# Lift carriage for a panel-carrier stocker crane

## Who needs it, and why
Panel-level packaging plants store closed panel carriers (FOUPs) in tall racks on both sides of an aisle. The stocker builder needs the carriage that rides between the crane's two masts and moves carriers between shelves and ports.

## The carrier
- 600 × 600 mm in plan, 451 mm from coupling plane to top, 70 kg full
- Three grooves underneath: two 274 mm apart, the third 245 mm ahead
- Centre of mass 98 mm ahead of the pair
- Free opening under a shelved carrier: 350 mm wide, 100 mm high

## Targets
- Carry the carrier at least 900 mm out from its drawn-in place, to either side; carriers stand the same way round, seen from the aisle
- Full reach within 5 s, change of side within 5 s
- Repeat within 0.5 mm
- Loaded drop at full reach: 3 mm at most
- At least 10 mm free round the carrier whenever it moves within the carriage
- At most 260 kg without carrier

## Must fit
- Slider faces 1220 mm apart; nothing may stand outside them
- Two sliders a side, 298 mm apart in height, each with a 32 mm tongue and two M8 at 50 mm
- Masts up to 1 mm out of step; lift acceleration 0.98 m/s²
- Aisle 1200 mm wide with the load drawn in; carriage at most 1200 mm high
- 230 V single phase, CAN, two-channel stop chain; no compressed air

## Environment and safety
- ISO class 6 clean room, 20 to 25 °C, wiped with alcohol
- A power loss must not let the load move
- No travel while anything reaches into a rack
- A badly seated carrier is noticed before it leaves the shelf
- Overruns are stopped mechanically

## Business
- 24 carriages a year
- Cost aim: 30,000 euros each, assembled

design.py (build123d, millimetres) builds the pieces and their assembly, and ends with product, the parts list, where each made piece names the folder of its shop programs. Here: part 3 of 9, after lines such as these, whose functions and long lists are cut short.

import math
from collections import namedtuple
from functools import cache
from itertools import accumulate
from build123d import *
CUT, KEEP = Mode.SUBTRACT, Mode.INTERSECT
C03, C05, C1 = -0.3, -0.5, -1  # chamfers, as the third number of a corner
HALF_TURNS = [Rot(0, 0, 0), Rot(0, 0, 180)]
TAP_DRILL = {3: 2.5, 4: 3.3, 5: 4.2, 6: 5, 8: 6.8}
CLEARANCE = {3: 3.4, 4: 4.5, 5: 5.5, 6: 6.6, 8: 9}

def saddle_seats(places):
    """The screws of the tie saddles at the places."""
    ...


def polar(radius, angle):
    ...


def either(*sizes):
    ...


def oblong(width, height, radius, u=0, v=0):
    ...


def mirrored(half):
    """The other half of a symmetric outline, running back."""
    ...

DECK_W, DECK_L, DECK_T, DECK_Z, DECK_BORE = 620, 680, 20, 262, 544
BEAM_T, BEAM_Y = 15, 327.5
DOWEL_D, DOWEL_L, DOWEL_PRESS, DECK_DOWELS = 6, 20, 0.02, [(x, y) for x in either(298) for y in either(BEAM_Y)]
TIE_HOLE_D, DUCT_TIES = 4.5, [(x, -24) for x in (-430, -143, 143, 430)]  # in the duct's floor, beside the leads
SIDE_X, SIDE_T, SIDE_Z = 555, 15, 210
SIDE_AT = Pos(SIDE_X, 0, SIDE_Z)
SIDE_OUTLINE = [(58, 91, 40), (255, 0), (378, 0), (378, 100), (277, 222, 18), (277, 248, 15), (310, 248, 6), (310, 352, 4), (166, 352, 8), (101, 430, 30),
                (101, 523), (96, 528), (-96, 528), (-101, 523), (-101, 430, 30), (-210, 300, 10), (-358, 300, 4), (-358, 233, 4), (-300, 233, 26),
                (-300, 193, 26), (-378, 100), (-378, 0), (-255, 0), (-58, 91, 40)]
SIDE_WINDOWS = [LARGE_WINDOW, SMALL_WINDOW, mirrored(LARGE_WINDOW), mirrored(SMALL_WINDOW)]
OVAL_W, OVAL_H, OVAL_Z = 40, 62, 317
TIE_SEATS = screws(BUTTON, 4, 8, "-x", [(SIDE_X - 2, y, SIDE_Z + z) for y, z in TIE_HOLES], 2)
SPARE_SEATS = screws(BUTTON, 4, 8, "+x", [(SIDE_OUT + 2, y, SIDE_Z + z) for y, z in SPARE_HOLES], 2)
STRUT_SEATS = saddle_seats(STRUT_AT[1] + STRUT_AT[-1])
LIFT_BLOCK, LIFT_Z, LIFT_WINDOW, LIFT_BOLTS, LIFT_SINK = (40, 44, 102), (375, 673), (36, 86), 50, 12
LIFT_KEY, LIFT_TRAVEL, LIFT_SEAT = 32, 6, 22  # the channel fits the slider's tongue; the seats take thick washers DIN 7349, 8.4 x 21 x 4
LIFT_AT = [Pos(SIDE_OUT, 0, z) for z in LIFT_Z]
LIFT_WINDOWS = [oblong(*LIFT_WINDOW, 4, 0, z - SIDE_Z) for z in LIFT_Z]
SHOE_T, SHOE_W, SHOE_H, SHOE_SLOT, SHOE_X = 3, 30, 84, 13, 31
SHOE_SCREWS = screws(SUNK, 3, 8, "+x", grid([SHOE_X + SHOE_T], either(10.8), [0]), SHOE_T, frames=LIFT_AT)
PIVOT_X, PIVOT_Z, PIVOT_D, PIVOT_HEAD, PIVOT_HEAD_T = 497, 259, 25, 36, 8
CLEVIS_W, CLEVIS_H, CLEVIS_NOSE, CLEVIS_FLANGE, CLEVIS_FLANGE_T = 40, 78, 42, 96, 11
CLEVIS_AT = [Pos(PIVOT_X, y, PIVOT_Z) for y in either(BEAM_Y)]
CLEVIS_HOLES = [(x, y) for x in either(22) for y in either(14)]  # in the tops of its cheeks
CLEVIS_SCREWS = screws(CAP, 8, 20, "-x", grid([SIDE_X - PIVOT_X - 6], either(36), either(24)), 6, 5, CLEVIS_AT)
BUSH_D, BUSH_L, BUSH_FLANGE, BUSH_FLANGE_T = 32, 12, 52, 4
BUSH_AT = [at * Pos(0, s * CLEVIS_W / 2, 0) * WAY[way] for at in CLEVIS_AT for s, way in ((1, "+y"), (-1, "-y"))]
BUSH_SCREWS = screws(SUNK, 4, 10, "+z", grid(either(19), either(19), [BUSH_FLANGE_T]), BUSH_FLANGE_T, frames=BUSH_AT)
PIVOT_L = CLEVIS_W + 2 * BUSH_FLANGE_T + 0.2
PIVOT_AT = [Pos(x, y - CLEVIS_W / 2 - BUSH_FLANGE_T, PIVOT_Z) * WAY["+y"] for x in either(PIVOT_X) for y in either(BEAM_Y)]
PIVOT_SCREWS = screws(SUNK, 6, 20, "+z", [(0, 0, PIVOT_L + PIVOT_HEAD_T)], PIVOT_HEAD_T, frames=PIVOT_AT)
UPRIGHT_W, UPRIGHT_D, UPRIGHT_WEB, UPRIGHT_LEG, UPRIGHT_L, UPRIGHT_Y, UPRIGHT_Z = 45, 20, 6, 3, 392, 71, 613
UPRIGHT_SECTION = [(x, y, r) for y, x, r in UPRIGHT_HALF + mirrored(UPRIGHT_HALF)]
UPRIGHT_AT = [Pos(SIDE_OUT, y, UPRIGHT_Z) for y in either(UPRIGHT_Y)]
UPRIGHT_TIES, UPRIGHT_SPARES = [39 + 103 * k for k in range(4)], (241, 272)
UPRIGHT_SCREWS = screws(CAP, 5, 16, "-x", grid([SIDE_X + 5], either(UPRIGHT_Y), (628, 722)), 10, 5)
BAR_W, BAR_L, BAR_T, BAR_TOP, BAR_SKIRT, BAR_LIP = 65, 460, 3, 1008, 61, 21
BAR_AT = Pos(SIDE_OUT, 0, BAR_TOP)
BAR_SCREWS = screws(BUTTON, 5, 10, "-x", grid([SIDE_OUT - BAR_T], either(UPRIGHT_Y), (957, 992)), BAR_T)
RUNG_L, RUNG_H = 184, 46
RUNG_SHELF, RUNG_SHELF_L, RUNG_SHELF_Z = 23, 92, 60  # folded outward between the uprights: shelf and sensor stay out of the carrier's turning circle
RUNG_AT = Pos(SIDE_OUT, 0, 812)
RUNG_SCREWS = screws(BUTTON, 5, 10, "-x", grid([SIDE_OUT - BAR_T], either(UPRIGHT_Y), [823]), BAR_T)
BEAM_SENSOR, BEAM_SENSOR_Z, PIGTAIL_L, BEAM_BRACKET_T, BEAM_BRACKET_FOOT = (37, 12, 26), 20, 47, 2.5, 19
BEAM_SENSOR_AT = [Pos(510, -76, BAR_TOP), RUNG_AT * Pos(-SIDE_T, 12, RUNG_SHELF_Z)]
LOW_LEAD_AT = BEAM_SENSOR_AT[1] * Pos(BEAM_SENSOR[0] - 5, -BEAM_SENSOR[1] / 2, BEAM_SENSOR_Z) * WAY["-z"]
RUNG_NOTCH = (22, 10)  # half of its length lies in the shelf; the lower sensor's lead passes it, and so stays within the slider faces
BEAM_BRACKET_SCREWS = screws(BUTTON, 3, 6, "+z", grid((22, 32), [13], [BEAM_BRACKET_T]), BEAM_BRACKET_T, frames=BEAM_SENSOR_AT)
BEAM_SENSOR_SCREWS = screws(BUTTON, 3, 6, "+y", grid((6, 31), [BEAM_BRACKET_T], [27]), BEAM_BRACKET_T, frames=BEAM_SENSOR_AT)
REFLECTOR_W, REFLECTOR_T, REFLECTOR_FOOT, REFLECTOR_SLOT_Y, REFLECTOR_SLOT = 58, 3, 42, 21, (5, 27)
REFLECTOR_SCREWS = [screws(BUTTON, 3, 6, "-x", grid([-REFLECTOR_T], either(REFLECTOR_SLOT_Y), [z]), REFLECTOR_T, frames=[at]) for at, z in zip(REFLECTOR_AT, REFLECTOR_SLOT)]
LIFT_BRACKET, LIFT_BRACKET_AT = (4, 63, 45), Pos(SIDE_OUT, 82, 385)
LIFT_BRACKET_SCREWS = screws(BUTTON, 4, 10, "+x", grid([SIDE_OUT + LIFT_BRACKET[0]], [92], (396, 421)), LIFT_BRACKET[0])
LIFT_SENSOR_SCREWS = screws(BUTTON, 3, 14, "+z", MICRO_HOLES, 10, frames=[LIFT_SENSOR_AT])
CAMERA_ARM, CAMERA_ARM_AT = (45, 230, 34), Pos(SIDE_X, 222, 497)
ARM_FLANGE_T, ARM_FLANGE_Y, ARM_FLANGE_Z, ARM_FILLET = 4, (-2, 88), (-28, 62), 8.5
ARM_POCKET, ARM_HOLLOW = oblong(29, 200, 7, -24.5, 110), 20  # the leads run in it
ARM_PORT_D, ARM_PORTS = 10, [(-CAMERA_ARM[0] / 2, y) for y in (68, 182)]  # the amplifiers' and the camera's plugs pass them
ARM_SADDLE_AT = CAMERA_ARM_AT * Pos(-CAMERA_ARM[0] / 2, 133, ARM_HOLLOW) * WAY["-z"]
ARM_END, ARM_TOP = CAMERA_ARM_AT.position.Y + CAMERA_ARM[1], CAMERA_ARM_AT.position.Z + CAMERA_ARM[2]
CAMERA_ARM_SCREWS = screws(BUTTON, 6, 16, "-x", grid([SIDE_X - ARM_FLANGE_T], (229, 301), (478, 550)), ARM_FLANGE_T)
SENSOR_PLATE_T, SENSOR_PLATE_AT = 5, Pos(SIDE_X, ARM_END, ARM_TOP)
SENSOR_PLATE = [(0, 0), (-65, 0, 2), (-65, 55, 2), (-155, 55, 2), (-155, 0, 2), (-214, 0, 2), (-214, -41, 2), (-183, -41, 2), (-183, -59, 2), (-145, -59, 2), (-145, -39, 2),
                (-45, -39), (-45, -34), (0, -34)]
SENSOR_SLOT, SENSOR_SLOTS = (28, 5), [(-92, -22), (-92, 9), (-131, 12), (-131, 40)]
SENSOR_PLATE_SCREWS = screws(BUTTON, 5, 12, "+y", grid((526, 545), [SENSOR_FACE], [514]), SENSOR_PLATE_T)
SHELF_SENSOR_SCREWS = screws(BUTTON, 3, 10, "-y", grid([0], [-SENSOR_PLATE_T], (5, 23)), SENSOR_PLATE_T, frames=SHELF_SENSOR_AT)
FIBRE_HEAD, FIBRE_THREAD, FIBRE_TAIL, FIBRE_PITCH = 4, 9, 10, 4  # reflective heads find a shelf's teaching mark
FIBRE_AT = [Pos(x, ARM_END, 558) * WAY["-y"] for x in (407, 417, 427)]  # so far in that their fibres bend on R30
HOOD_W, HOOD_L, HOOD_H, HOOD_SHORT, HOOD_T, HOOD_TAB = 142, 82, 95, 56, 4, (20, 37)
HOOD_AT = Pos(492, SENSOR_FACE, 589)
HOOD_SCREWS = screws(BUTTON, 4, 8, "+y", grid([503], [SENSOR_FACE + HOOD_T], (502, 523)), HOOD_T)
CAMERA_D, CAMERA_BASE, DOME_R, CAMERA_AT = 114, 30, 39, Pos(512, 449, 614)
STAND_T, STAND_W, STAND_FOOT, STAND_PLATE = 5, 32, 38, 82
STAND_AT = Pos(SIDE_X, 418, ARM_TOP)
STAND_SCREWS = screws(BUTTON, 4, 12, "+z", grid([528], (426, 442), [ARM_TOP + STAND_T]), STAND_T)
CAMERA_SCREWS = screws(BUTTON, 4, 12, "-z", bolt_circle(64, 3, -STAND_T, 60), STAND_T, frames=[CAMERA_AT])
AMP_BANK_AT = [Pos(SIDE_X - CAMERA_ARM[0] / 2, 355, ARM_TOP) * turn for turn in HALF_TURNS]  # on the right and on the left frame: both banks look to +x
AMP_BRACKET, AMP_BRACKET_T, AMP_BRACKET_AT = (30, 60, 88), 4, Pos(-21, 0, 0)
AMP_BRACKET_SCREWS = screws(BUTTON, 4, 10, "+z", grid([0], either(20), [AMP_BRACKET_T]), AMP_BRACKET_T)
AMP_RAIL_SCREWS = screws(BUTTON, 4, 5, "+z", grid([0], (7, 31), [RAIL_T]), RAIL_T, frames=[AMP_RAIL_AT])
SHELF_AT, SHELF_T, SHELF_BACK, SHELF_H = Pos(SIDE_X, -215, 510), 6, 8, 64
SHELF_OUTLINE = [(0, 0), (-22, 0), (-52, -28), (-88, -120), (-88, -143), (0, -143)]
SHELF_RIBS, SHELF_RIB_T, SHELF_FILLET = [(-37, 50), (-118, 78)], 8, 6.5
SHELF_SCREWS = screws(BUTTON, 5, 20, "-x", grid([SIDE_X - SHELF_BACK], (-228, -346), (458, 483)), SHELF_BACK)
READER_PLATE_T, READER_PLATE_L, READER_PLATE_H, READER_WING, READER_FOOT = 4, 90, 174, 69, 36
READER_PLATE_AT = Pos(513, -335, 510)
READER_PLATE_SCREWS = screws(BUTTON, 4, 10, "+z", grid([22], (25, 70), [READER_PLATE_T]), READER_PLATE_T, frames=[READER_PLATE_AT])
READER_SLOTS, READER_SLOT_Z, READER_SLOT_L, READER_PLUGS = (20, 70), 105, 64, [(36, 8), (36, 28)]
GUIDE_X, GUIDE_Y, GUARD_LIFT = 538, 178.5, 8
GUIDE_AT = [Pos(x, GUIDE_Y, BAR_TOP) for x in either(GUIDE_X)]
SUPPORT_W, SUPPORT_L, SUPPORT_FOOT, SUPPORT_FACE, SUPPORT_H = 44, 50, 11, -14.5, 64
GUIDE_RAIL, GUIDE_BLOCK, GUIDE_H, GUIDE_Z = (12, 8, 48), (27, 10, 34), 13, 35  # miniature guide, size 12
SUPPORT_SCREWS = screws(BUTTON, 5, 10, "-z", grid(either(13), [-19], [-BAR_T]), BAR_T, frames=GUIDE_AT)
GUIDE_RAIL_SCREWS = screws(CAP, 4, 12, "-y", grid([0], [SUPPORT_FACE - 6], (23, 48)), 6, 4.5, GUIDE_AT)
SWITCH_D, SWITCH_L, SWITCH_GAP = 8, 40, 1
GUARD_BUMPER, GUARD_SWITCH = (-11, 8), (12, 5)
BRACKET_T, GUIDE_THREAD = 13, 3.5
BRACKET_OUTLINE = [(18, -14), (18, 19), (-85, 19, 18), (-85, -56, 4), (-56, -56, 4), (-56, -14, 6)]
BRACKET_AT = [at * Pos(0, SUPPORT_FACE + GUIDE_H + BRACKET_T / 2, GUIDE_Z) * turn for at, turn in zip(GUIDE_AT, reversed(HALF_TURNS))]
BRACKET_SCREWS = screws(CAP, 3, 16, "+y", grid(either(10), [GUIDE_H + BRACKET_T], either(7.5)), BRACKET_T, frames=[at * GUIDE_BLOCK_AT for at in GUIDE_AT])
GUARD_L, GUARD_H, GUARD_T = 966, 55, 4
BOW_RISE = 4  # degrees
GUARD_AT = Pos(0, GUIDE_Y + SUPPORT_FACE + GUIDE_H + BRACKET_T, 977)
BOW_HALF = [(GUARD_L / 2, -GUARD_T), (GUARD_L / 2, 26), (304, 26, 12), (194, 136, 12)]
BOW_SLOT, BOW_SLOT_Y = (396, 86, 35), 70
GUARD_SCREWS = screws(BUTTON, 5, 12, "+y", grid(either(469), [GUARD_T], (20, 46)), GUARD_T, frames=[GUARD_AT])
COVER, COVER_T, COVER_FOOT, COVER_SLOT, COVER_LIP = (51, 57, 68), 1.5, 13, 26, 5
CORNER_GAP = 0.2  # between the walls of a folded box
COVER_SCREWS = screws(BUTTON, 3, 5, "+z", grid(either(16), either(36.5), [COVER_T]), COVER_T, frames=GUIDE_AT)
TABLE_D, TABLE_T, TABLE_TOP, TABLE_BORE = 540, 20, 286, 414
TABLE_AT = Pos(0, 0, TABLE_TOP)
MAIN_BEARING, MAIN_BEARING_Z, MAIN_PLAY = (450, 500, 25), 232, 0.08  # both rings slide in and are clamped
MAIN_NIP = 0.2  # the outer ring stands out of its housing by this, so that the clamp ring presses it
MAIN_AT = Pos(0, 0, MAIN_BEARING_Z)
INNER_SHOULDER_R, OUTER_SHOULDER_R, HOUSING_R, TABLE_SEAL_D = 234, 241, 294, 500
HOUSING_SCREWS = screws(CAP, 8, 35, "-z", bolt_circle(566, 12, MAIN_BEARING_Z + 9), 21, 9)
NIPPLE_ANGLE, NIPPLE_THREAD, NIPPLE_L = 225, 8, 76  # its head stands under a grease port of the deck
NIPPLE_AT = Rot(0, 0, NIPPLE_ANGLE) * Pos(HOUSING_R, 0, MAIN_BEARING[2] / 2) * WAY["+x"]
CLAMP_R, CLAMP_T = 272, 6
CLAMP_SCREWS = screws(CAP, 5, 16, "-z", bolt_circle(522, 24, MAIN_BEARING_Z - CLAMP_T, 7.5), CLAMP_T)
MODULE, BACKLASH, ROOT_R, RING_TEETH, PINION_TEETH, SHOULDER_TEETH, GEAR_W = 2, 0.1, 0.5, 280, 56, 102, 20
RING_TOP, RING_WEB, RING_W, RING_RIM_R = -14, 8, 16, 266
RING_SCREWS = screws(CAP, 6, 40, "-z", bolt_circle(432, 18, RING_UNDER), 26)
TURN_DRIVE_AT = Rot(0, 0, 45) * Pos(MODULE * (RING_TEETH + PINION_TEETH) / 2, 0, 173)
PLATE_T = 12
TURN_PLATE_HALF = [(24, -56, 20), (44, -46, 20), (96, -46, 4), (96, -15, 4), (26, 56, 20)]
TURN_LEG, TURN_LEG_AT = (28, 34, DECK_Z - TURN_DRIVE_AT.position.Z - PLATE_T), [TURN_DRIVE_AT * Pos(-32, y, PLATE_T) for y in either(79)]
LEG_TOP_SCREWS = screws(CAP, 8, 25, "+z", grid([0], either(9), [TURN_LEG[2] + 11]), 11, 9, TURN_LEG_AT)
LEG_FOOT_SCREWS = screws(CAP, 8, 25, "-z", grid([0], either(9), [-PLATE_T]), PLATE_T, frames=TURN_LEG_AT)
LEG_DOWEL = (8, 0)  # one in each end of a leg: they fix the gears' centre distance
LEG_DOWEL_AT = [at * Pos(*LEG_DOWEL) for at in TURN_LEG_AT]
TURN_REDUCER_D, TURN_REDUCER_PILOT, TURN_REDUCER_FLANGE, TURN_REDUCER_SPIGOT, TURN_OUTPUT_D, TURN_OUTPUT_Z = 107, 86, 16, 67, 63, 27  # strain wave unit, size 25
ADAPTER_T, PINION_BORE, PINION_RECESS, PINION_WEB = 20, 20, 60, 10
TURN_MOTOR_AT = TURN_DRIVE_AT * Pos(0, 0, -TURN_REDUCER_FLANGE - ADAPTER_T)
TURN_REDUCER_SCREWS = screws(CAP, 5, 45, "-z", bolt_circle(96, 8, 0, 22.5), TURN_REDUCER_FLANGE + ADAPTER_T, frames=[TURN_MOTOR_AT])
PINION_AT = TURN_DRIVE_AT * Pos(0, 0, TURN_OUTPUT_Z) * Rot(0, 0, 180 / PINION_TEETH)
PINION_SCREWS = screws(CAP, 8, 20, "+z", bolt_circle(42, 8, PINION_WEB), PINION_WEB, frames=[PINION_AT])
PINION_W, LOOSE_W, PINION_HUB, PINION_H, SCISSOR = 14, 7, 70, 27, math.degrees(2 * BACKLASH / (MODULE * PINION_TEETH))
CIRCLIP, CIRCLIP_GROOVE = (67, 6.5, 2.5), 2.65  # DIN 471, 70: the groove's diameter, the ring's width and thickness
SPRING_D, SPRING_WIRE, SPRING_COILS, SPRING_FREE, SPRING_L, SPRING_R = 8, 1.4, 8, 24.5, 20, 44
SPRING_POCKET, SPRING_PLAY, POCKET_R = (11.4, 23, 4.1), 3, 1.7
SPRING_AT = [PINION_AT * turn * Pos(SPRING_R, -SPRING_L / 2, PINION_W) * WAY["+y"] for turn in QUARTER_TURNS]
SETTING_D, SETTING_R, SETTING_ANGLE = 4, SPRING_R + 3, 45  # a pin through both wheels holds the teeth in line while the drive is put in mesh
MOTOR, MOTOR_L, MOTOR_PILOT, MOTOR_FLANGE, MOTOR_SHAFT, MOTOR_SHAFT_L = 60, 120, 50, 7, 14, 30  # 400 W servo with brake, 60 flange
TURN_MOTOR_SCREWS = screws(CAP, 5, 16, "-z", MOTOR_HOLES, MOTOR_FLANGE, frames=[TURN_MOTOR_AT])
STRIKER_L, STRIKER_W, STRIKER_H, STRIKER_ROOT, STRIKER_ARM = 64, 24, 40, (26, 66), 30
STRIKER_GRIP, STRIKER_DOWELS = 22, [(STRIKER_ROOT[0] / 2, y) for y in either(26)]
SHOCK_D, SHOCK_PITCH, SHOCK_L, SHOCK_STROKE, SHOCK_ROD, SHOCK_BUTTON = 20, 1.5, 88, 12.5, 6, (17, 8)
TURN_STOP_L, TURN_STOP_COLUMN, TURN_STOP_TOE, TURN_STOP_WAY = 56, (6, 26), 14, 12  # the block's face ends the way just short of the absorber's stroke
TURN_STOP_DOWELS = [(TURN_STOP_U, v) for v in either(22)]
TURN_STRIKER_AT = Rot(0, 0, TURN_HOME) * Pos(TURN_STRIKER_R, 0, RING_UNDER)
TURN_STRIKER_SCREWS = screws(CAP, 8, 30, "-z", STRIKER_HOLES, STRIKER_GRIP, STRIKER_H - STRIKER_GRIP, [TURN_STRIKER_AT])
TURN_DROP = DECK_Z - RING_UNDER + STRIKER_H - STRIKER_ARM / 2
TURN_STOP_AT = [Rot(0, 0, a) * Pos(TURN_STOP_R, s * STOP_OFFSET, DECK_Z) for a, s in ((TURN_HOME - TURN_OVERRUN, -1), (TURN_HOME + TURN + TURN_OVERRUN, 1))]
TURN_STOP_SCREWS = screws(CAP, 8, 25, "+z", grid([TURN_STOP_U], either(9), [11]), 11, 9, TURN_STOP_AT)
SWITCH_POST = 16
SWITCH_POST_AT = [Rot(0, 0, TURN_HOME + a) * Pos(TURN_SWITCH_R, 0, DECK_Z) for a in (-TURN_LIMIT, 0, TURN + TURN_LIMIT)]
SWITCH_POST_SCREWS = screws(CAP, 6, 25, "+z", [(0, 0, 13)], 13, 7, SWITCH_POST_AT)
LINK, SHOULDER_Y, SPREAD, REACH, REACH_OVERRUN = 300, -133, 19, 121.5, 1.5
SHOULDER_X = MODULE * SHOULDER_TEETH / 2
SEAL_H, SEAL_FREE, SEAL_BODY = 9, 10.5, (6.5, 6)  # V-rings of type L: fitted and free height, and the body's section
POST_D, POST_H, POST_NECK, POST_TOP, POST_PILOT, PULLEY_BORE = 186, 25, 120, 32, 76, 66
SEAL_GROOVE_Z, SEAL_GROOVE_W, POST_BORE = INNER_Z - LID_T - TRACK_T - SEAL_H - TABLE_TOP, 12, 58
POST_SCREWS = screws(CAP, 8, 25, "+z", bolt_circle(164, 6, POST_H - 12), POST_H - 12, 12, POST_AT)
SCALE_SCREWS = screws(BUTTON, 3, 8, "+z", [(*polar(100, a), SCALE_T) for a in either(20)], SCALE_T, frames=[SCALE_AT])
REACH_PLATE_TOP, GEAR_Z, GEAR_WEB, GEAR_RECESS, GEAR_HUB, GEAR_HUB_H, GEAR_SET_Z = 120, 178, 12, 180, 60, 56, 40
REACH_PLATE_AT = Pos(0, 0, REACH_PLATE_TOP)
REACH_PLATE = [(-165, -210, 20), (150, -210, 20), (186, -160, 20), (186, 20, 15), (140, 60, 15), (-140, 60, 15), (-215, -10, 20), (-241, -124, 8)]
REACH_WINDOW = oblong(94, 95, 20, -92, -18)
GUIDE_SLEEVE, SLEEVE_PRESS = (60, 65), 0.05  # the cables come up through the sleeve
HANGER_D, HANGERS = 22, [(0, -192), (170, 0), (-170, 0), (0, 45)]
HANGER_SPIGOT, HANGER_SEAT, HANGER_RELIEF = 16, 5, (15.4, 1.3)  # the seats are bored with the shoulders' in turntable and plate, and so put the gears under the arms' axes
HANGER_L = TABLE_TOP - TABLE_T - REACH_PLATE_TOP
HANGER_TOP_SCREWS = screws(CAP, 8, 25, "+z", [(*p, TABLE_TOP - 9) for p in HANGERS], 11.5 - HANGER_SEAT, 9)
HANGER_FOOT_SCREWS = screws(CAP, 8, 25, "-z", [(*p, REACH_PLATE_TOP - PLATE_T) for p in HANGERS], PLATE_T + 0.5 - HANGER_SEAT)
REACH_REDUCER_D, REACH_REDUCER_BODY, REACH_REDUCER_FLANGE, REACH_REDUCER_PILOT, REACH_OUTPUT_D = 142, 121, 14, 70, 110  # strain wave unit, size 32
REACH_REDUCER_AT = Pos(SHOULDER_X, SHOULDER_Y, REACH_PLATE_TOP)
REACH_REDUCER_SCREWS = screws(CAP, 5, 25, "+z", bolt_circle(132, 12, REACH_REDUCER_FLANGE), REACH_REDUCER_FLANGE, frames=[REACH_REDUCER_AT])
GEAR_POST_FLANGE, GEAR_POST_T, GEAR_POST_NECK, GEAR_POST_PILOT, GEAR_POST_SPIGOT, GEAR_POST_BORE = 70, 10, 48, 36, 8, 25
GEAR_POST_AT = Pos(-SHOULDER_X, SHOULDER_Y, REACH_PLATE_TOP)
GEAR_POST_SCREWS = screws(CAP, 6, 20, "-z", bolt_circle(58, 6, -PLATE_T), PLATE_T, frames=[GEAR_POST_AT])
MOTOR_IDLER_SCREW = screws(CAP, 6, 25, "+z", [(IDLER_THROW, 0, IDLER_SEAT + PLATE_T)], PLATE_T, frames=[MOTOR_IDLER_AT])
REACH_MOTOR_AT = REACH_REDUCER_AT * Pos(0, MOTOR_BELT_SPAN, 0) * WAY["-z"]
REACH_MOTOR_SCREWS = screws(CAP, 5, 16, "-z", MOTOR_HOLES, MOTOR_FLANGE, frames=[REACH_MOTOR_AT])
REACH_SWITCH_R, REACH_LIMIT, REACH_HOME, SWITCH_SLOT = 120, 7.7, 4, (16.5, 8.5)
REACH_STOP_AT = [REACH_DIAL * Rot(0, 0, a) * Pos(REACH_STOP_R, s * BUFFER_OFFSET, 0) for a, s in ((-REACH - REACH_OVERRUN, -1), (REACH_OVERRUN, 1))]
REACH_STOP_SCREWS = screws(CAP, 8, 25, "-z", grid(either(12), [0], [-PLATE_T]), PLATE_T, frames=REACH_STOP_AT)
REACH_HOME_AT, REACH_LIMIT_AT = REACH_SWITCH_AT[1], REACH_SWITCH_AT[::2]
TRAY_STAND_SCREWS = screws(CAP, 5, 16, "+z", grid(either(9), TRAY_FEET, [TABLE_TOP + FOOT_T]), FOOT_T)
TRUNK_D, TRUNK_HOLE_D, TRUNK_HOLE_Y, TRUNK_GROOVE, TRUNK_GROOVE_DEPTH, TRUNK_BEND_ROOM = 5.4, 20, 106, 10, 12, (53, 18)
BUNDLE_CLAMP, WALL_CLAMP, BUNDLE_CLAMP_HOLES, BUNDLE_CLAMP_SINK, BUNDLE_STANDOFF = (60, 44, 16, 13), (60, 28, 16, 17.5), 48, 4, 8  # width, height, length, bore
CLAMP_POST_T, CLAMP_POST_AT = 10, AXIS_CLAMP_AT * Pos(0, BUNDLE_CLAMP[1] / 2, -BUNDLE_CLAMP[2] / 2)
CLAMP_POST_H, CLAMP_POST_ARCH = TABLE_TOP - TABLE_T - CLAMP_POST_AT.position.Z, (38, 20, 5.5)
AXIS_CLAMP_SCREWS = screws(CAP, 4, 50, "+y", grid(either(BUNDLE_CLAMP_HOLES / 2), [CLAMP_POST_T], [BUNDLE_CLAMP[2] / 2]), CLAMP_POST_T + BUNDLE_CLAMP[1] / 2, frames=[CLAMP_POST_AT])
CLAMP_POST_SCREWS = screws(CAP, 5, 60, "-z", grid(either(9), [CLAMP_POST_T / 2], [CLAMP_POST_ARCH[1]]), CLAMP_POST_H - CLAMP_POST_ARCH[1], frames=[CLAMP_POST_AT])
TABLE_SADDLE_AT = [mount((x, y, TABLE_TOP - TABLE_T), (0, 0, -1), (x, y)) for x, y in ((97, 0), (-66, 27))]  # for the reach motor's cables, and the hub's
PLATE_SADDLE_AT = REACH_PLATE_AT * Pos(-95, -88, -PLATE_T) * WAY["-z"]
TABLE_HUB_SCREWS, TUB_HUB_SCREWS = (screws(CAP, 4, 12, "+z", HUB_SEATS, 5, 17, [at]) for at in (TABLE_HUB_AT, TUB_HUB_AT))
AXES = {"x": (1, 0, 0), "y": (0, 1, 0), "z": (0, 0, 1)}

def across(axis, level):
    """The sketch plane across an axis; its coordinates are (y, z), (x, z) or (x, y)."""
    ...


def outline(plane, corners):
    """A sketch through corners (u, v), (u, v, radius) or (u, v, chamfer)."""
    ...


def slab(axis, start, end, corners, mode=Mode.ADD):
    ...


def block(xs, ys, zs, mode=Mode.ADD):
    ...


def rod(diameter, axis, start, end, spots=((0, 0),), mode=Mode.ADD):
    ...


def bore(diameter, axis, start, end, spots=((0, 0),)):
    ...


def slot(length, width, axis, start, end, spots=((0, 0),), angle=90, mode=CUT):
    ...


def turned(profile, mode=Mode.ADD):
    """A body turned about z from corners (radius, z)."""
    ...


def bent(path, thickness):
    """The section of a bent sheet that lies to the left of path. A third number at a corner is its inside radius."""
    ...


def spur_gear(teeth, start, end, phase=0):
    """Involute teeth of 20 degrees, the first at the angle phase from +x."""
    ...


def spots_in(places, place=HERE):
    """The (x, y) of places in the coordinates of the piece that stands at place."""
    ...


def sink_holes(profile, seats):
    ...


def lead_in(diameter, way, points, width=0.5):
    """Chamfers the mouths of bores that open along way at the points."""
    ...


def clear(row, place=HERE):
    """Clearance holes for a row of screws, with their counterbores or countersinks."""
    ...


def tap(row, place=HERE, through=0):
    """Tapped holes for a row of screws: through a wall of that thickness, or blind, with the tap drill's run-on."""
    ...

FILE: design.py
# ================================================================ side frames
@cache
def make_side_plate():
    with BuildPart() as part:
        slab("x", 0, SIDE_T, SIDE_OUTLINE)
        for window in SIDE_WINDOWS + LIFT_WINDOWS:
            slab("x", 0, SIDE_T, window, CUT)
        slot(OVAL_H, OVAL_W, "x", 0, SIDE_T, [(0, OVAL_Z)])
        clear(UPRIGHT_SCREWS, SIDE_AT)
        for row in (CLEVIS_SCREWS, CAMERA_ARM_SCREWS, SHELF_SCREWS):
            tap(row, SIDE_AT, SIDE_T)
        for row in (LIFT_BRACKET_SCREWS, STRUT_SEATS, TIE_SEATS, SPARE_SEATS):
            tap(row, SIDE_AT)
    return part.part


@cache
def make_lift_block(spare=0):
    """Bolts to a slider of the mast by two M8, through the side plate's window. The shoe bears on the slider; the channel's lips take the load's moment.
    spare is the stock that is left in the channel until the block is welded on."""
    depth, width, height = LIFT_BLOCK
    bolts = [(0, z) for z in either(LIFT_BOLTS / 2)]
    with BuildPart() as part:
        block((0, depth), either(width / 2), either(height / 2))
        block((SHOE_X + spare, depth), either(LIFT_KEY / 2 - spare), either(height / 2), CUT)
        slot(CLEARANCE[8] + LIFT_TRAVEL, CLEARANCE[8], "x", 0, depth, bolts)
        slot(LIFT_SEAT + LIFT_TRAVEL, LIFT_SEAT, "x", 0, LIFT_SINK, bolts)
        bore(4.2, "z", height / 2 - 8, height / 2, [(20, y) for y in either(14)])
        tap(SHOE_SCREWS, LIFT_AT[0])
    return part.part


@cache
def make_lift_shoe():
    with BuildPart() as part:
        slab("x", 0, SHOE_T, oblong(SHOE_W, SHOE_H, 3))
        slot(SHOE_H + SHOE_SLOT, SHOE_SLOT, "x", 0, SHOE_T, [(0, -SHOE_SLOT)])
        clear(SHOE_SCREWS, LIFT_AT[0] * Pos(SHOE_X, 0, 0))
    return part.part


@cache
def make_clevis():
    back = SIDE_X - PIVOT_X
    with BuildPart() as part:
        slab("x", back - CLEVIS_FLANGE_T, back, oblong(CLEVIS_FLANGE, CLEVIS_H, 6))
        slab("y", *either(CLEVIS_W / 2), [(back, -CLEVIS_H / 2), (back, CLEVIS_H / 2), (-CLEVIS_NOSE, CLEVIS_H / 2, 6), (-CLEVIS_NOSE, -CLEVIS_H / 2, 6)])
        block((-CLEVIS_NOSE, CLEVIS_NOSE), either(BEAM_T / 2 + 0.1), either(CLEVIS_H / 2), CUT)
        bore(BUSH_D, "y", *either(CLEVIS_W / 2))
        for s, way in ((1, "+y"), (-1, "-y")):
            lead_in(BUSH_D, way, [(0, s * CLEVIS_W / 2, 0)])
        bore(TAP_DRILL[4], "z", CLEVIS_H / 2 - 6, CLEVIS_H / 2, CLEVIS_HOLES)
        clear(CLEVIS_SCREWS, CLEVIS_AT[0])
        tap(BUSH_SCREWS, CLEVIS_AT[0], CLEVIS_W / 2 - 2)
    return part.part


@cache
def make_pivot_bush():
    inside, outside = PIVOT_D / 2, (BUSH_D - 0.03) / 2
    with BuildPart() as part:
        slab("z", 0, BUSH_FLANGE_T, oblong(BUSH_FLANGE, BUSH_FLANGE, 3))
        turned([(inside, 0), (inside, -BUSH_L, C05), (outside, -BUSH_L, C05), (outside, 0)])
        bore(PIVOT_D, "z", 0, BUSH_FLANGE_T)
        lead_in(PIVOT_D, "+z", [(0, 0, BUSH_FLANGE_T)])
        clear(BUSH_SCREWS, BUSH_AT[0])
    return part.part


@cache
def make_pivot_pin():
    with BuildPart() as part:
        rod(PIVOT_HEAD, "z", -PIVOT_HEAD_T, 0)
        rod(PIVOT_D - 0.04, "z", 0, PIVOT_L)
        chamfer([part.edges().sort_by(Axis.Z)[k] for k in (0, -1)], 1)
        tap(PIVOT_SCREWS, PIVOT_AT[0])
    return part.part


@cache
def make_pivot_cap():
    with BuildPart() as part:
        rod(PIVOT_HEAD, "z", 0, PIVOT_HEAD_T)
        chamfer(part.edges().sort_by(Axis.Z)[-1], 1)
        clear(PIVOT_SCREWS, PIVOT_AT[0] * Pos(0, 0, PIVOT_L))
    return part.part

@cache
def make_upright():
    with BuildPart() as part:
        slab("z", 0, UPRIGHT_L, UPRIGHT_SECTION)
        bore(TIE_HOLE_D, "y", *either(UPRIGHT_W / 2), [(13, z) for z in UPRIGHT_TIES])
        bore(5, "x", 0, UPRIGHT_WEB, [(0, z) for z in UPRIGHT_SPARES])
        for row in (UPRIGHT_SCREWS, BAR_SCREWS, RUNG_SCREWS):
            tap(row, UPRIGHT_AT[0], UPRIGHT_WEB)
    return part.part


@cache
def make_top_bar():
    with BuildPart() as part:
        slab("y", *either(BAR_L / 2), bent([(0, -BAR_SKIRT), (0, 0), (-BAR_W, 0), (-BAR_W, -BAR_LIP)], BAR_T))
        slab("x", -BAR_T, 0, oblong(2 * UPRIGHT_Y - UPRIGHT_W, 2 * (BAR_SKIRT - BAR_LIP), 8, 0, -BAR_SKIRT), CUT)
        clear(BAR_SCREWS, BAR_AT)
        for turn, guide in zip(HALF_TURNS, reversed(GUIDE_AT)):
            switch = (BAR_AT.inverse() * turn * guide * Pos(*GUARD_SWITCH, 0)).position
            bore(SWITCH_D + 2, "z", -BAR_T, 0, [(switch.X, switch.Y)])
            clear(SUPPORT_SCREWS, turn * BAR_AT)
            tap(COVER_SCREWS, turn * BAR_AT, BAR_T)
        for row in (BEAM_BRACKET_SCREWS, REFLECTOR_SCREWS[0]):
            tap(row, BAR_AT, BAR_T)
    return part.part


@cache
def make_sensor_rung():
    with BuildPart() as part:
        slab("y", *either(RUNG_SHELF_L / 2), bent([(RUNG_SHELF, RUNG_SHELF_Z), (-BAR_T, RUNG_SHELF_Z), (-BAR_T, 0)], BAR_T))
        slot(*RUNG_NOTCH, "z", RUNG_SHELF_Z - BAR_T, RUNG_SHELF_Z, [(RUNG_SHELF, spots_in([LOW_LEAD_AT], RUNG_AT)[0][1])], 0)
        block((-BAR_T, 0), either(RUNG_L / 2), (0, RUNG_H - 3 * BAR_T))
        clear(RUNG_SCREWS, RUNG_AT)
        tap(BEAM_BRACKET_SCREWS, RUNG_AT, BAR_T)
    return part.part


@cache
def make_reflector_rung():
    with BuildPart() as part:
        slab("x", -BAR_T, 0, oblong(RUNG_L, RUNG_H, 3, 0, RUNG_H / 2))
        slot(18, 12, "x", -BAR_T, 0, [(y, 28) for y in either(46)])
        clear(RUNG_SCREWS, RUNG_AT)
        tap(REFLECTOR_SCREWS[1], RUNG_AT, BAR_T)
    return part.part


@cache
def make_beam_sensor_bracket():
    with BuildPart() as part:
        slab("x", 0, BEAM_SENSOR[0], bent([(0, BEAM_SENSOR_Z + BEAM_SENSOR[2]), (0, 0), (BEAM_BRACKET_FOOT, 0)], BEAM_BRACKET_T))
        clear(BEAM_BRACKET_SCREWS, BEAM_SENSOR_AT[0])
        clear(BEAM_SENSOR_SCREWS, BEAM_SENSOR_AT[0])
    return part.part


@cache
def make_reflector_plate(height):
    low, high = REFLECTOR_SLOT
    with BuildPart() as part:
        slab("x", -REFLECTOR_T, 0, oblong(REFLECTOR_W, height, 2, 0, height / 2))
        slot(high - low + CLEARANCE[3], CLEARANCE[3], "x", -REFLECTOR_T, 0, [(y, (low + high) / 2) for y in either(REFLECTOR_SLOT_Y)])
    return part.part


@cache
def make_lift_sensor_bracket():
    thickness, width, height = LIFT_BRACKET
    with BuildPart() as part:
        slab("x", 0, thickness, oblong(width, height, 3, width / 2, height / 2))
        clear(LIFT_BRACKET_SCREWS, LIFT_BRACKET_AT)
        tap(LIFT_SENSOR_SCREWS, LIFT_BRACKET_AT, thickness)
    return part.part


@cache
def make_camera_arm():
    width, length, height = CAMERA_ARM
    with BuildPart() as part:
        block((-width, 0), (0, length), (0, height))
        block((-ARM_FLANGE_T, 0), ARM_FLANGE_Y, ARM_FLANGE_Z)
        fillet(part.edges().filter_by(Axis.X).group_by(Axis.Y)[-2].sort_by(Axis.Z)[1:3], ARM_FILLET)
        slab("z", 0, ARM_HOLLOW, ARM_POCKET, CUT)
        bore(ARM_PORT_D, "z", ARM_HOLLOW, height, ARM_PORTS)
        clear(CAMERA_ARM_SCREWS, CAMERA_ARM_AT)
        for row in (SENSOR_PLATE_SCREWS, STAND_SCREWS, saddle_seats([ARM_SADDLE_AT])):
            tap(row, CAMERA_ARM_AT)
        tap(AMP_BRACKET_SCREWS, AMP_BANK_AT[0].inverse() * CAMERA_ARM_AT)
    return part.part


@cache
def make_sensor_plate():
    with BuildPart() as part:
        slab("y", 0, SENSOR_PLATE_T, SENSOR_PLATE)
        slot(*SENSOR_SLOT, "y", 0, SENSOR_PLATE_T, SENSOR_SLOTS, 0)
        bore(FIBRE_HEAD, "y", 0, SENSOR_PLATE_T, [(at.position.X - SIDE_X, at.position.Z - ARM_TOP) for at in FIBRE_AT])  # M4
        clear(SENSOR_PLATE_SCREWS, SENSOR_PLATE_AT)
        clear(SHELF_SENSOR_SCREWS, SENSOR_PLATE_AT)
        tap(HOOD_SCREWS, SENSOR_PLATE_AT, SENSOR_PLATE_T)
    return part.part


@cache
def make_sensor_hood():
    reach, height = HOOD_TAB
    with BuildPart() as part:
        slab("y", 3 * HOOD_T, HOOD_L, bent([(0, -HOOD_H), (0, 0), (-HOOD_W, 0), (-HOOD_W, -HOOD_SHORT)], HOOD_T))
        slab("z", -HOOD_H, height - HOOD_H, bent([(-HOOD_T, reach), (-HOOD_T, 0), (reach, 0)], HOOD_T))
        bore(CLEARANCE[3], "z", -HOOD_T, 0, [(12 - HOOD_W, y) for y in (19, 74)])
        clear(HOOD_SCREWS, HOOD_AT)
    return part.part


@cache
def make_camera_stand():
    x, y, height = (STAND_AT.inverse() * CAMERA_AT).position
    half, relief, wing = STAND_PLATE / 2, -3 * STAND_T, STAND_W + 2 * STAND_T
    with BuildPart() as part:
        slab("y", 0, STAND_W, bent([(-STAND_FOOT, 0), (0, 0), (0, height), (x, height)], STAND_T))
        slab("z", height - STAND_T, height, [(x - half, y - half, 3), (relief, y - half, 3), (relief, wing), (0, wing), (0, y + half, 1), (x - half, y + half, 3)])
        bore(16, "z", height - STAND_T, height, [(x, y)])
        bore(4, "x", -STAND_T, 0, [(STAND_W / 2, height / 2)])
        clear(STAND_SCREWS, STAND_AT)
        clear(CAMERA_SCREWS, STAND_AT)
    return part.part


@cache
def make_amplifier_bracket():
    foot, width, height = AMP_BRACKET
    with BuildPart() as part:
        slab("y", *either(width / 2), bent([(0, height), (0, 0), (foot, 0)], AMP_BRACKET_T))
        clear(AMP_BRACKET_SCREWS, AMP_BRACKET_AT)
        tap(AMP_RAIL_SCREWS, AMP_BRACKET_AT, AMP_BRACKET_T)
    return part.part


@cache
def make_reader_shelf():
    foot = 4 - SHELF_H
    with BuildPart() as part:
        slab("z", -SHELF_T, 0, SHELF_OUTLINE)
        block((-SHELF_BACK, 0), (SHELF_OUTLINE[-1][1], 0), (-SHELF_H, 0))
        for y, reach in SHELF_RIBS:
            slab("y", y, y + SHELF_RIB_T, [(-SHELF_BACK, -SHELF_T), (-reach, -SHELF_T), (-reach, -2 * SHELF_T), (-SHELF_BACK - 8, foot), (-SHELF_BACK, foot)])
        roots = [edge for edge in part.edges().filter_by(Axis.Z) if abs(edge.length + SHELF_T + foot) < 0.01]
        fillet(roots, SHELF_FILLET)
        clear(SHELF_SCREWS, SHELF_AT)
        tap(READER_PLATE_SCREWS, SHELF_AT, SHELF_T)
    return part.part


@cache
def make_reader_plate():
    t = READER_PLATE_T
    with BuildPart() as part:
        slab("z", 3 * t, READER_PLATE_H, bent([(-READER_WING, 0), (0, 0), (0, READER_PLATE_L)], t))
        fillet([edge for edge in part.edges().group_by(Axis.Z)[-1] if abs(edge.length - t) < 0.01], 5)
        slab("y", 4 * t, READER_PLATE_L, bent([(-t, READER_FOOT), (-t, 0), (READER_FOOT, 0)], t))
        slot(READER_SLOT_L, CLEARANCE[4], "x", -t, 0, [(y, READER_SLOT_Z) for y in READER_SLOTS])
        bore(5.5, "x", -t, 0, [(y, z) for y in (18, 82) for z in (30, 164)])
        clear(READER_PLATE_SCREWS, READER_PLATE_AT)
    return part.part


# ================================================================ hold-down
@cache
def make_guide_support():
    """Carries the guide's rail; the lip at its top is the upper stop."""
    back, stop = -SUPPORT_L / 2, GUIDE_Z + GUIDE_BLOCK[2] / 2 + GUARD_LIFT
    with BuildPart() as part:
        block(either(SUPPORT_W / 2), either(SUPPORT_L / 2), (0, SUPPORT_FOOT))
        block(either(SUPPORT_W / 2), (back, SUPPORT_FACE), (0, SUPPORT_H))
        block(either(SUPPORT_W / 2), (back, SUPPORT_FACE + 10), (stop, SUPPORT_H))
        bore(6, "z", 0, SUPPORT_FOOT, [GUARD_BUMPER])  # M6
        bore(SWITCH_D, "z", 0, SUPPORT_FOOT, [GUARD_SWITCH])  # M8 x 1
        tap(SUPPORT_SCREWS, GUIDE_AT[0])
        clear(GUIDE_RAIL_SCREWS, GUIDE_AT[0])
    return part.part


@cache
def make_guard_bracket():
    with BuildPart() as part:
        slab("y", *either(BRACKET_T / 2), BRACKET_OUTLINE)
        clear(BRACKET_SCREWS, BRACKET_AT[1])
        tap(GUARD_SCREWS, BRACKET_AT[1], BRACKET_T)
    return part.part


@cache
def make_guard_beam():
    with BuildPart() as part:
        slab("x", *either(GUARD_L / 2), bent([(0, GUARD_H), (0, 0), polar(BOW_HALF[-1][1] + 1, BOW_RISE)], GUARD_T))
        bow = Plane.XY.rotated((BOW_RISE, 0, 0))
        extrude(outline(bow, BOW_HALF + mirrored(BOW_HALF)), 2 * GUARD_H, both=True, mode=KEEP)
        extrude(outline(bow, oblong(*BOW_SLOT, 0, BOW_SLOT_Y)), 2 * GUARD_T, both=True, mode=CUT)
        clear(GUARD_SCREWS, GUARD_AT)
    return part.part


@cache
def make_guide_cover():
    """A folded sleeve with two feet, and a lid whose lip bridges the slot on -x; the slot passes the guard bracket."""
    (width, length, height), t = COVER, COVER_T
    half, brim = [(-width / 2, -COVER_SLOT / 2), (-width / 2, -length / 2), (width / 2, -length / 2)], height - t - CORNER_GAP
    foot = [(length / 2 + COVER_FOOT, t), (length / 2, t), (length / 2, brim)]
    with BuildPart() as part:
        slab("z", 3 * t, height - 3 * t, bent(half + [(x, -y) for x, y in reversed(half)], t))
        block((-width / 2, 2 * t - width / 2), either(length / 2), (height - COVER_LIP - CORNER_GAP, height), CUT)
        slab("y", *either(length / 2 - 2 * t), bent([(width / 2, 0.5), (width / 2, height), (-width / 2, height), (-width / 2, height - COVER_LIP)], t))
        block(either(width / 2 - 3 * t), either(length / 2), (height - t, height))
        for path in (foot, mirrored(foot)):
            slab("x", *either(width / 2 - 2 * t), bent(path, t))
        bore(CLEARANCE[3], "x", -width / 2, t - width / 2, [(y, 12) for y in either(19)])
        clear(COVER_SCREWS, GUIDE_AT[0])
    return part.part


# ================================================================ turntable and turn drive
@cache
def make_bearing_housing():
    (_, outside, width), top = MAIN_BEARING, DECK_Z - MAIN_BEARING_Z
    seat, pilot, passage, thread = (outside + MAIN_PLAY) / 2, DECK_BORE / 2 - 0.07, outside / 2 - HOUSING_R - 1, -NIPPLE_THREAD - 2
    with BuildPart() as part:
        turned([(seat, MAIN_NIP, C1), (HOUSING_R, MAIN_NIP, C05), (HOUSING_R, top, C05), (pilot, top), (pilot, top + 4, C1), (pilot - 8, top + 4), (pilot - 8, top),
                (OUTER_SHOULDER_R, top), (OUTER_SHOULDER_R, width), (seat, width)])
        sink_holes([(0, 0), (3, 0), (3, thread), (TAP_DRILL[6] / 2, thread), (TAP_DRILL[6] / 2, passage), (0, passage)], [NIPPLE_AT])  # M6, to the bearing's grease groove
        clear(HOUSING_SCREWS, MAIN_AT)
        tap(CLAMP_SCREWS, MAIN_AT)
    return part.part


@cache
def make_clamp_ring():
    with BuildPart() as part:
        rod(2 * CLAMP_R, "z", -CLAMP_T, 0)
        bore(2 * OUTER_SHOULDER_R, "z", -CLAMP_T, 0)
        clear(CLAMP_SCREWS, MAIN_AT)
    return part.part


@cache
def make_turntable():
    seat, shoulder = (MAIN_BEARING[0] - MAIN_PLAY) / 2, MAIN_BEARING_Z + MAIN_BEARING[2] - TABLE_TOP
    end, step = MAIN_BEARING_Z + 4 - TABLE_TOP, DECK_Z + 1 - TABLE_TOP
    shoulders = [(x, SHOULDER_Y) for x in either(SHOULDER_X)]
    with BuildPart() as part:
        turned([(0, 0), (0, -TABLE_T), (TABLE_BORE / 2, -TABLE_T), (TABLE_BORE / 2, end), (seat - 1, end), (seat, end + 1), (seat, shoulder), (INNER_SHOULDER_R, shoulder),
                (INNER_SHOULDER_R, step), (TABLE_SEAL_D / 2, step), (TABLE_SEAL_D / 2, step + SEAL_H - 1), (TABLE_D / 2, step + SEAL_H - 1), (TABLE_D / 2, -1), (TABLE_D / 2 - 1, 0)])
        bore(POST_BORE, "z", -TABLE_T, 0, shoulders)
        bore(POST_PILOT, "z", -3, 0, shoulders)
        bore(POST_PILOT + 1, "z", -0.5, 0, shoulders)  # clears the pilot's root
        bore(TRUNK_HOLE_D, "z", -TABLE_T, 0, [(0, TRUNK_HOLE_Y)])
        bore(HANGER_SPIGOT, "z", -TABLE_T, HANGER_SEAT - TABLE_T, HANGERS)
        clear(HANGER_TOP_SCREWS, TABLE_AT)
        for row in (RING_SCREWS, POST_SCREWS, TRAY_STAND_SCREWS, SCALE_SCREWS, CLAMP_POST_SCREWS, saddle_seats(TABLE_SADDLE_AT)):
            tap(row, TABLE_AT)
    return part.part


@cache
def make_ring_gear():
    """Its hub clamps the main bearing's inner ring."""
    with BuildPart() as part:
        spur_gear(RING_TEETH, RING_TOP - RING_W, RING_TOP)
        rod(2 * INNER_SHOULDER_R, "z", RING_TOP, 0)
        rod(MAIN_BEARING[0] - MAIN_PLAY, "z", 0, 3)
        turned([(0, 3), (TABLE_BORE / 2, 3), (TABLE_BORE / 2, RING_TOP - RING_WEB), (RING_RIM_R, RING_TOP - RING_WEB), (RING_RIM_R, RING_TOP - RING_W), (0, RING_TOP - RING_W)], CUT)
        bore(DOWEL_D, "z", RING_TOP - RING_WEB, RING_TOP, spots_in(TURN_STRIKER_AT * Pos(spot) for spot in STRIKER_DOWELS))
        clear(RING_SCREWS, MAIN_AT)
        tap(TURN_STRIKER_SCREWS, MAIN_AT, RING_WEB)
    return part.part


def spring_pockets(side):
    """Half of each spring lies in the pinion (side 1) and half in its loose wheel (-1); each bears on one of its ends."""
    width, length, depth = SPRING_POCKET
    with BuildSketch(across("z", PINION_W)) as pockets:
        with PolarLocations(SPRING_R, len(SPRING_AT)), Locations((0, -side * SPRING_PLAY / 2)):
            RectangleRounded(width, length, POCKET_R)
    extrude(pockets.sketch, -side * depth, dir=AXES["z"], mode=CUT)


@cache
def make_turn_pinion():
    hub, groove, clip = (PINION_HUB - 0.03) / 2, CIRCLIP[0] / 2, PINION_W + LOOSE_W
    with BuildPart() as part:
        spur_gear(PINION_TEETH, 0, PINION_W, SCISSOR)
        turned([(0, PINION_W), (hub, PINION_W), (hub, clip), (groove, clip), (groove, clip + CIRCLIP_GROOVE), (hub, clip + CIRCLIP_GROOVE), (hub, PINION_H, C05), (0, PINION_H)])
        turned([(0, PINION_WEB), (PINION_RECESS / 2, PINION_WEB, 1.5), (PINION_RECESS / 2, PINION_H), (0, PINION_H)], CUT)
        bore(PINION_BORE, "z", 0, PINION_H)
        lead_in(PINION_BORE, "-z", [(0, 0, 0)])
        spring_pockets(1)
        bore(SETTING_D, "z", 0, PINION_W, [polar(SETTING_R, SETTING_ANGLE + SCISSOR)])
        clear(PINION_SCREWS, PINION_AT)
    return part.part


@cache
def make_scissor_wheel():
    with BuildPart() as part:
        spur_gear(PINION_TEETH, PINION_W, PINION_W + LOOSE_W, -SCISSOR)
        bore(PINION_HUB, "z", 0, PINION_H)
        lead_in(PINION_HUB, "-z", [(0, 0, PINION_W)])
        spring_pockets(-1)
        bore(SETTING_D, "z", 0, PINION_H, [polar(SETTING_R, SETTING_ANGLE - SCISSOR)])
    return part.part


@cache
def make_scissor_spring():
    with BuildPart() as part:
        rod(SPRING_D, "z", 0, SPRING_L)
        bore(SPRING_D - 2 * SPRING_WIRE, "z", 0, SPRING_L)
    return part.part


@cache
def make_turn_plate():
    with BuildPart() as part:
        slab("z", 0, PLATE_T, [(x, y, *r) for y, x, *r in TURN_PLATE_HALF + mirrored(TURN_PLATE_HALF)])
        bore(TURN_REDUCER_PILOT, "z", 0, PLATE_T)
        lead_in(TURN_REDUCER_PILOT, "-z", [(0, 0, 0)])
        bore(DOWEL_D, "z", 0, PLATE_T, spots_in(LEG_DOWEL_AT, TURN_DRIVE_AT))
        clear(LEG_FOOT_SCREWS, TURN_DRIVE_AT)
        tap(TURN_REDUCER_SCREWS, TURN_DRIVE_AT, PLATE_T)
    return part.part


@cache
def make_turn_leg():
    width, length, height = TURN_LEG
    with BuildPart() as part:
        block(either(width / 2), either(length / 2), (0, height))
        for z in (0, height - DOWEL_L / 2):
            bore(DOWEL_D - DOWEL_PRESS, "z", z, z + DOWEL_L / 2, [LEG_DOWEL])
        tap(LEG_TOP_SCREWS, TURN_LEG_AT[0])
        tap(LEG_FOOT_SCREWS, TURN_LEG_AT[0])
    return part.part


@cache
def make_motor_adapter():
    motor, reducer, r = MOTOR_PILOT / 2, TURN_REDUCER_SPIGOT / 2, TURN_REDUCER_D / 2
    with BuildPart() as part:
        turned([(motor, 0, C05), (r, 0, C05), (r, ADAPTER_T, C05), (reducer, ADAPTER_T, C05), (reducer, ADAPTER_T - 4.5), (motor, ADAPTER_T - 4.5)])
        clear(TURN_REDUCER_SCREWS, TURN_MOTOR_AT)
        tap(TURN_MOTOR_SCREWS, TURN_MOTOR_AT)
    return part.part


@cache
def make_striker():
    """Trips the switches of the turn axis and meets its shock absorbers."""
    root, width = STRIKER_ROOT
    half = [(width / 2, 0, 3), (width / 2, root, 3), (STRIKER_W / 2, root, 7), (STRIKER_W / 2, STRIKER_L)]
    with BuildPart() as part:
        slab("z", -STRIKER_H, 0, [(x, y, *r) for y, x, *r in half + mirrored(half)])
        block((root, STRIKER_L), either(width / 2), (STRIKER_ARM - STRIKER_H, 0), CUT)
        bore(DOWEL_D - DOWEL_PRESS, "z", RING_WEB - DOWEL_L, 0, STRIKER_DOWELS)
        clear(TURN_STRIKER_SCREWS, TURN_STRIKER_AT)
    return part.part

@cache
def make_turn_stop():
    """Hangs from the deck on two dowels and two screws; its toe carries the shock absorber under the ring gear."""
    (inside, outside), toe = TURN_STOP_COLUMN, TURN_STOP_TOE
    with BuildPart() as part:
        slab("y", *either(TURN_STOP_L / 2), [(inside, 0), (inside, toe - TURN_DROP, 8.5), (-toe, toe - TURN_DROP), (-toe, -toe - TURN_DROP, 8), (outside, -toe - TURN_DROP, 8), (outside, 0)])
        bore(SHOCK_D, "y", *either(TURN_STOP_L / 2), [(0, -TURN_DROP)])  # M20 x 1.5
        bore(DOWEL_D - DOWEL_PRESS, "z", -DOWEL_L / 2, 0, TURN_STOP_DOWELS)
        tap(TURN_STOP_SCREWS, TURN_STOP_AT[0])
    return part.part


@cache
def make_switch_post():
    with BuildPart() as part:
        block(either(SWITCH_POST / 2), either(SWITCH_POST / 2), (-TURN_DROP - 10, 0))
        bore(SWITCH_D, "x", *either(SWITCH_POST / 2), [(0, -TURN_DROP)])  # M8 x 1
        tap(SWITCH_POST_SCREWS, SWITCH_POST_AT[0])
    return part.part


@cache
def make_clamp_post():
    """Hangs under the turntable and holds the cables' upper clamp on the turn axis."""
    width, height, radius = CLAMP_POST_ARCH
    with BuildPart() as part:
        block(either(BUNDLE_CLAMP[0] / 2), (0, CLAMP_POST_T), (0, CLAMP_POST_H))
        slab("y", 0, CLAMP_POST_T, oblong(width, 2 * height, radius), CUT)
        clear(CLAMP_POST_SCREWS, CLAMP_POST_AT)
        clear(AXIS_CLAMP_SCREWS, CLAMP_POST_AT)
    return part.part


# ================================================================ reach drive
@cache
def make_reach_plate():
    with BuildPart() as part:
        slab("z", -PLATE_T, 0, REACH_PLATE)
        slab("z", -PLATE_T, 0, REACH_WINDOW, CUT)
        bore(REACH_REDUCER_PILOT, "z", -PLATE_T, 0, spots_in([REACH_REDUCER_AT]))
        bore(MOTOR_PILOT, "z", -PLATE_T, 0, spots_in([REACH_MOTOR_AT]))
        bore(GEAR_POST_PILOT, "z", -PLATE_T, 0, spots_in([GEAR_POST_AT]))
        lead_in(GEAR_POST_PILOT, "+z", spots_in([GEAR_POST_AT]))
        bore(GUIDE_SLEEVE[1], "z", -PLATE_T, 0)  # cables pass here, on the turn axis
        lead_in(GUIDE_SLEEVE[1], "+z", [(0, 0, 0)])
        bore(SWITCH_D, "z", -PLATE_T, 0, spots_in([REACH_HOME_AT]))  # M8 x 1
        for at in REACH_LIMIT_AT:
            slot(*SWITCH_SLOT, "z", -PLATE_T, 0, spots_in([at]), at.orientation.Z + 90)
        bore(HANGER_SPIGOT, "z", -HANGER_SEAT, 0, HANGERS)
        bore(DOWEL_D, "z", -PLATE_T, 0, spots_in(REACH_STOP_AT))
        for row in (HANGER_FOOT_SCREWS, REACH_STOP_SCREWS, MOTOR_IDLER_SCREW, GEAR_POST_SCREWS):
            clear(row, REACH_PLATE_AT)
        for row in (REACH_REDUCER_SCREWS, REACH_MOTOR_SCREWS, TABLE_HUB_SCREWS, saddle_seats([PLATE_SADDLE_AT])):
            tap(row, REACH_PLATE_AT, PLATE_T)
    return part.part


@cache
def make_hanger_post():
    spigot, end, (relief, width) = (HANGER_SPIGOT - 0.03) / 2, 0.5 - HANGER_SEAT, HANGER_RELIEF
    half = [(0, end), (spigot, end, C05), (spigot, -width), (relief / 2, -width), (relief / 2, 0), (HANGER_D / 2, 0, C05)]
    with BuildPart() as part:
        turned(half + [(r, HANGER_L - z, *edge) for r, z, *edge in reversed(half)])
        for row in (HANGER_TOP_SCREWS, HANGER_FOOT_SCREWS):
            tap(row, Pos(*HANGERS[0], REACH_PLATE_TOP))
    return part.part
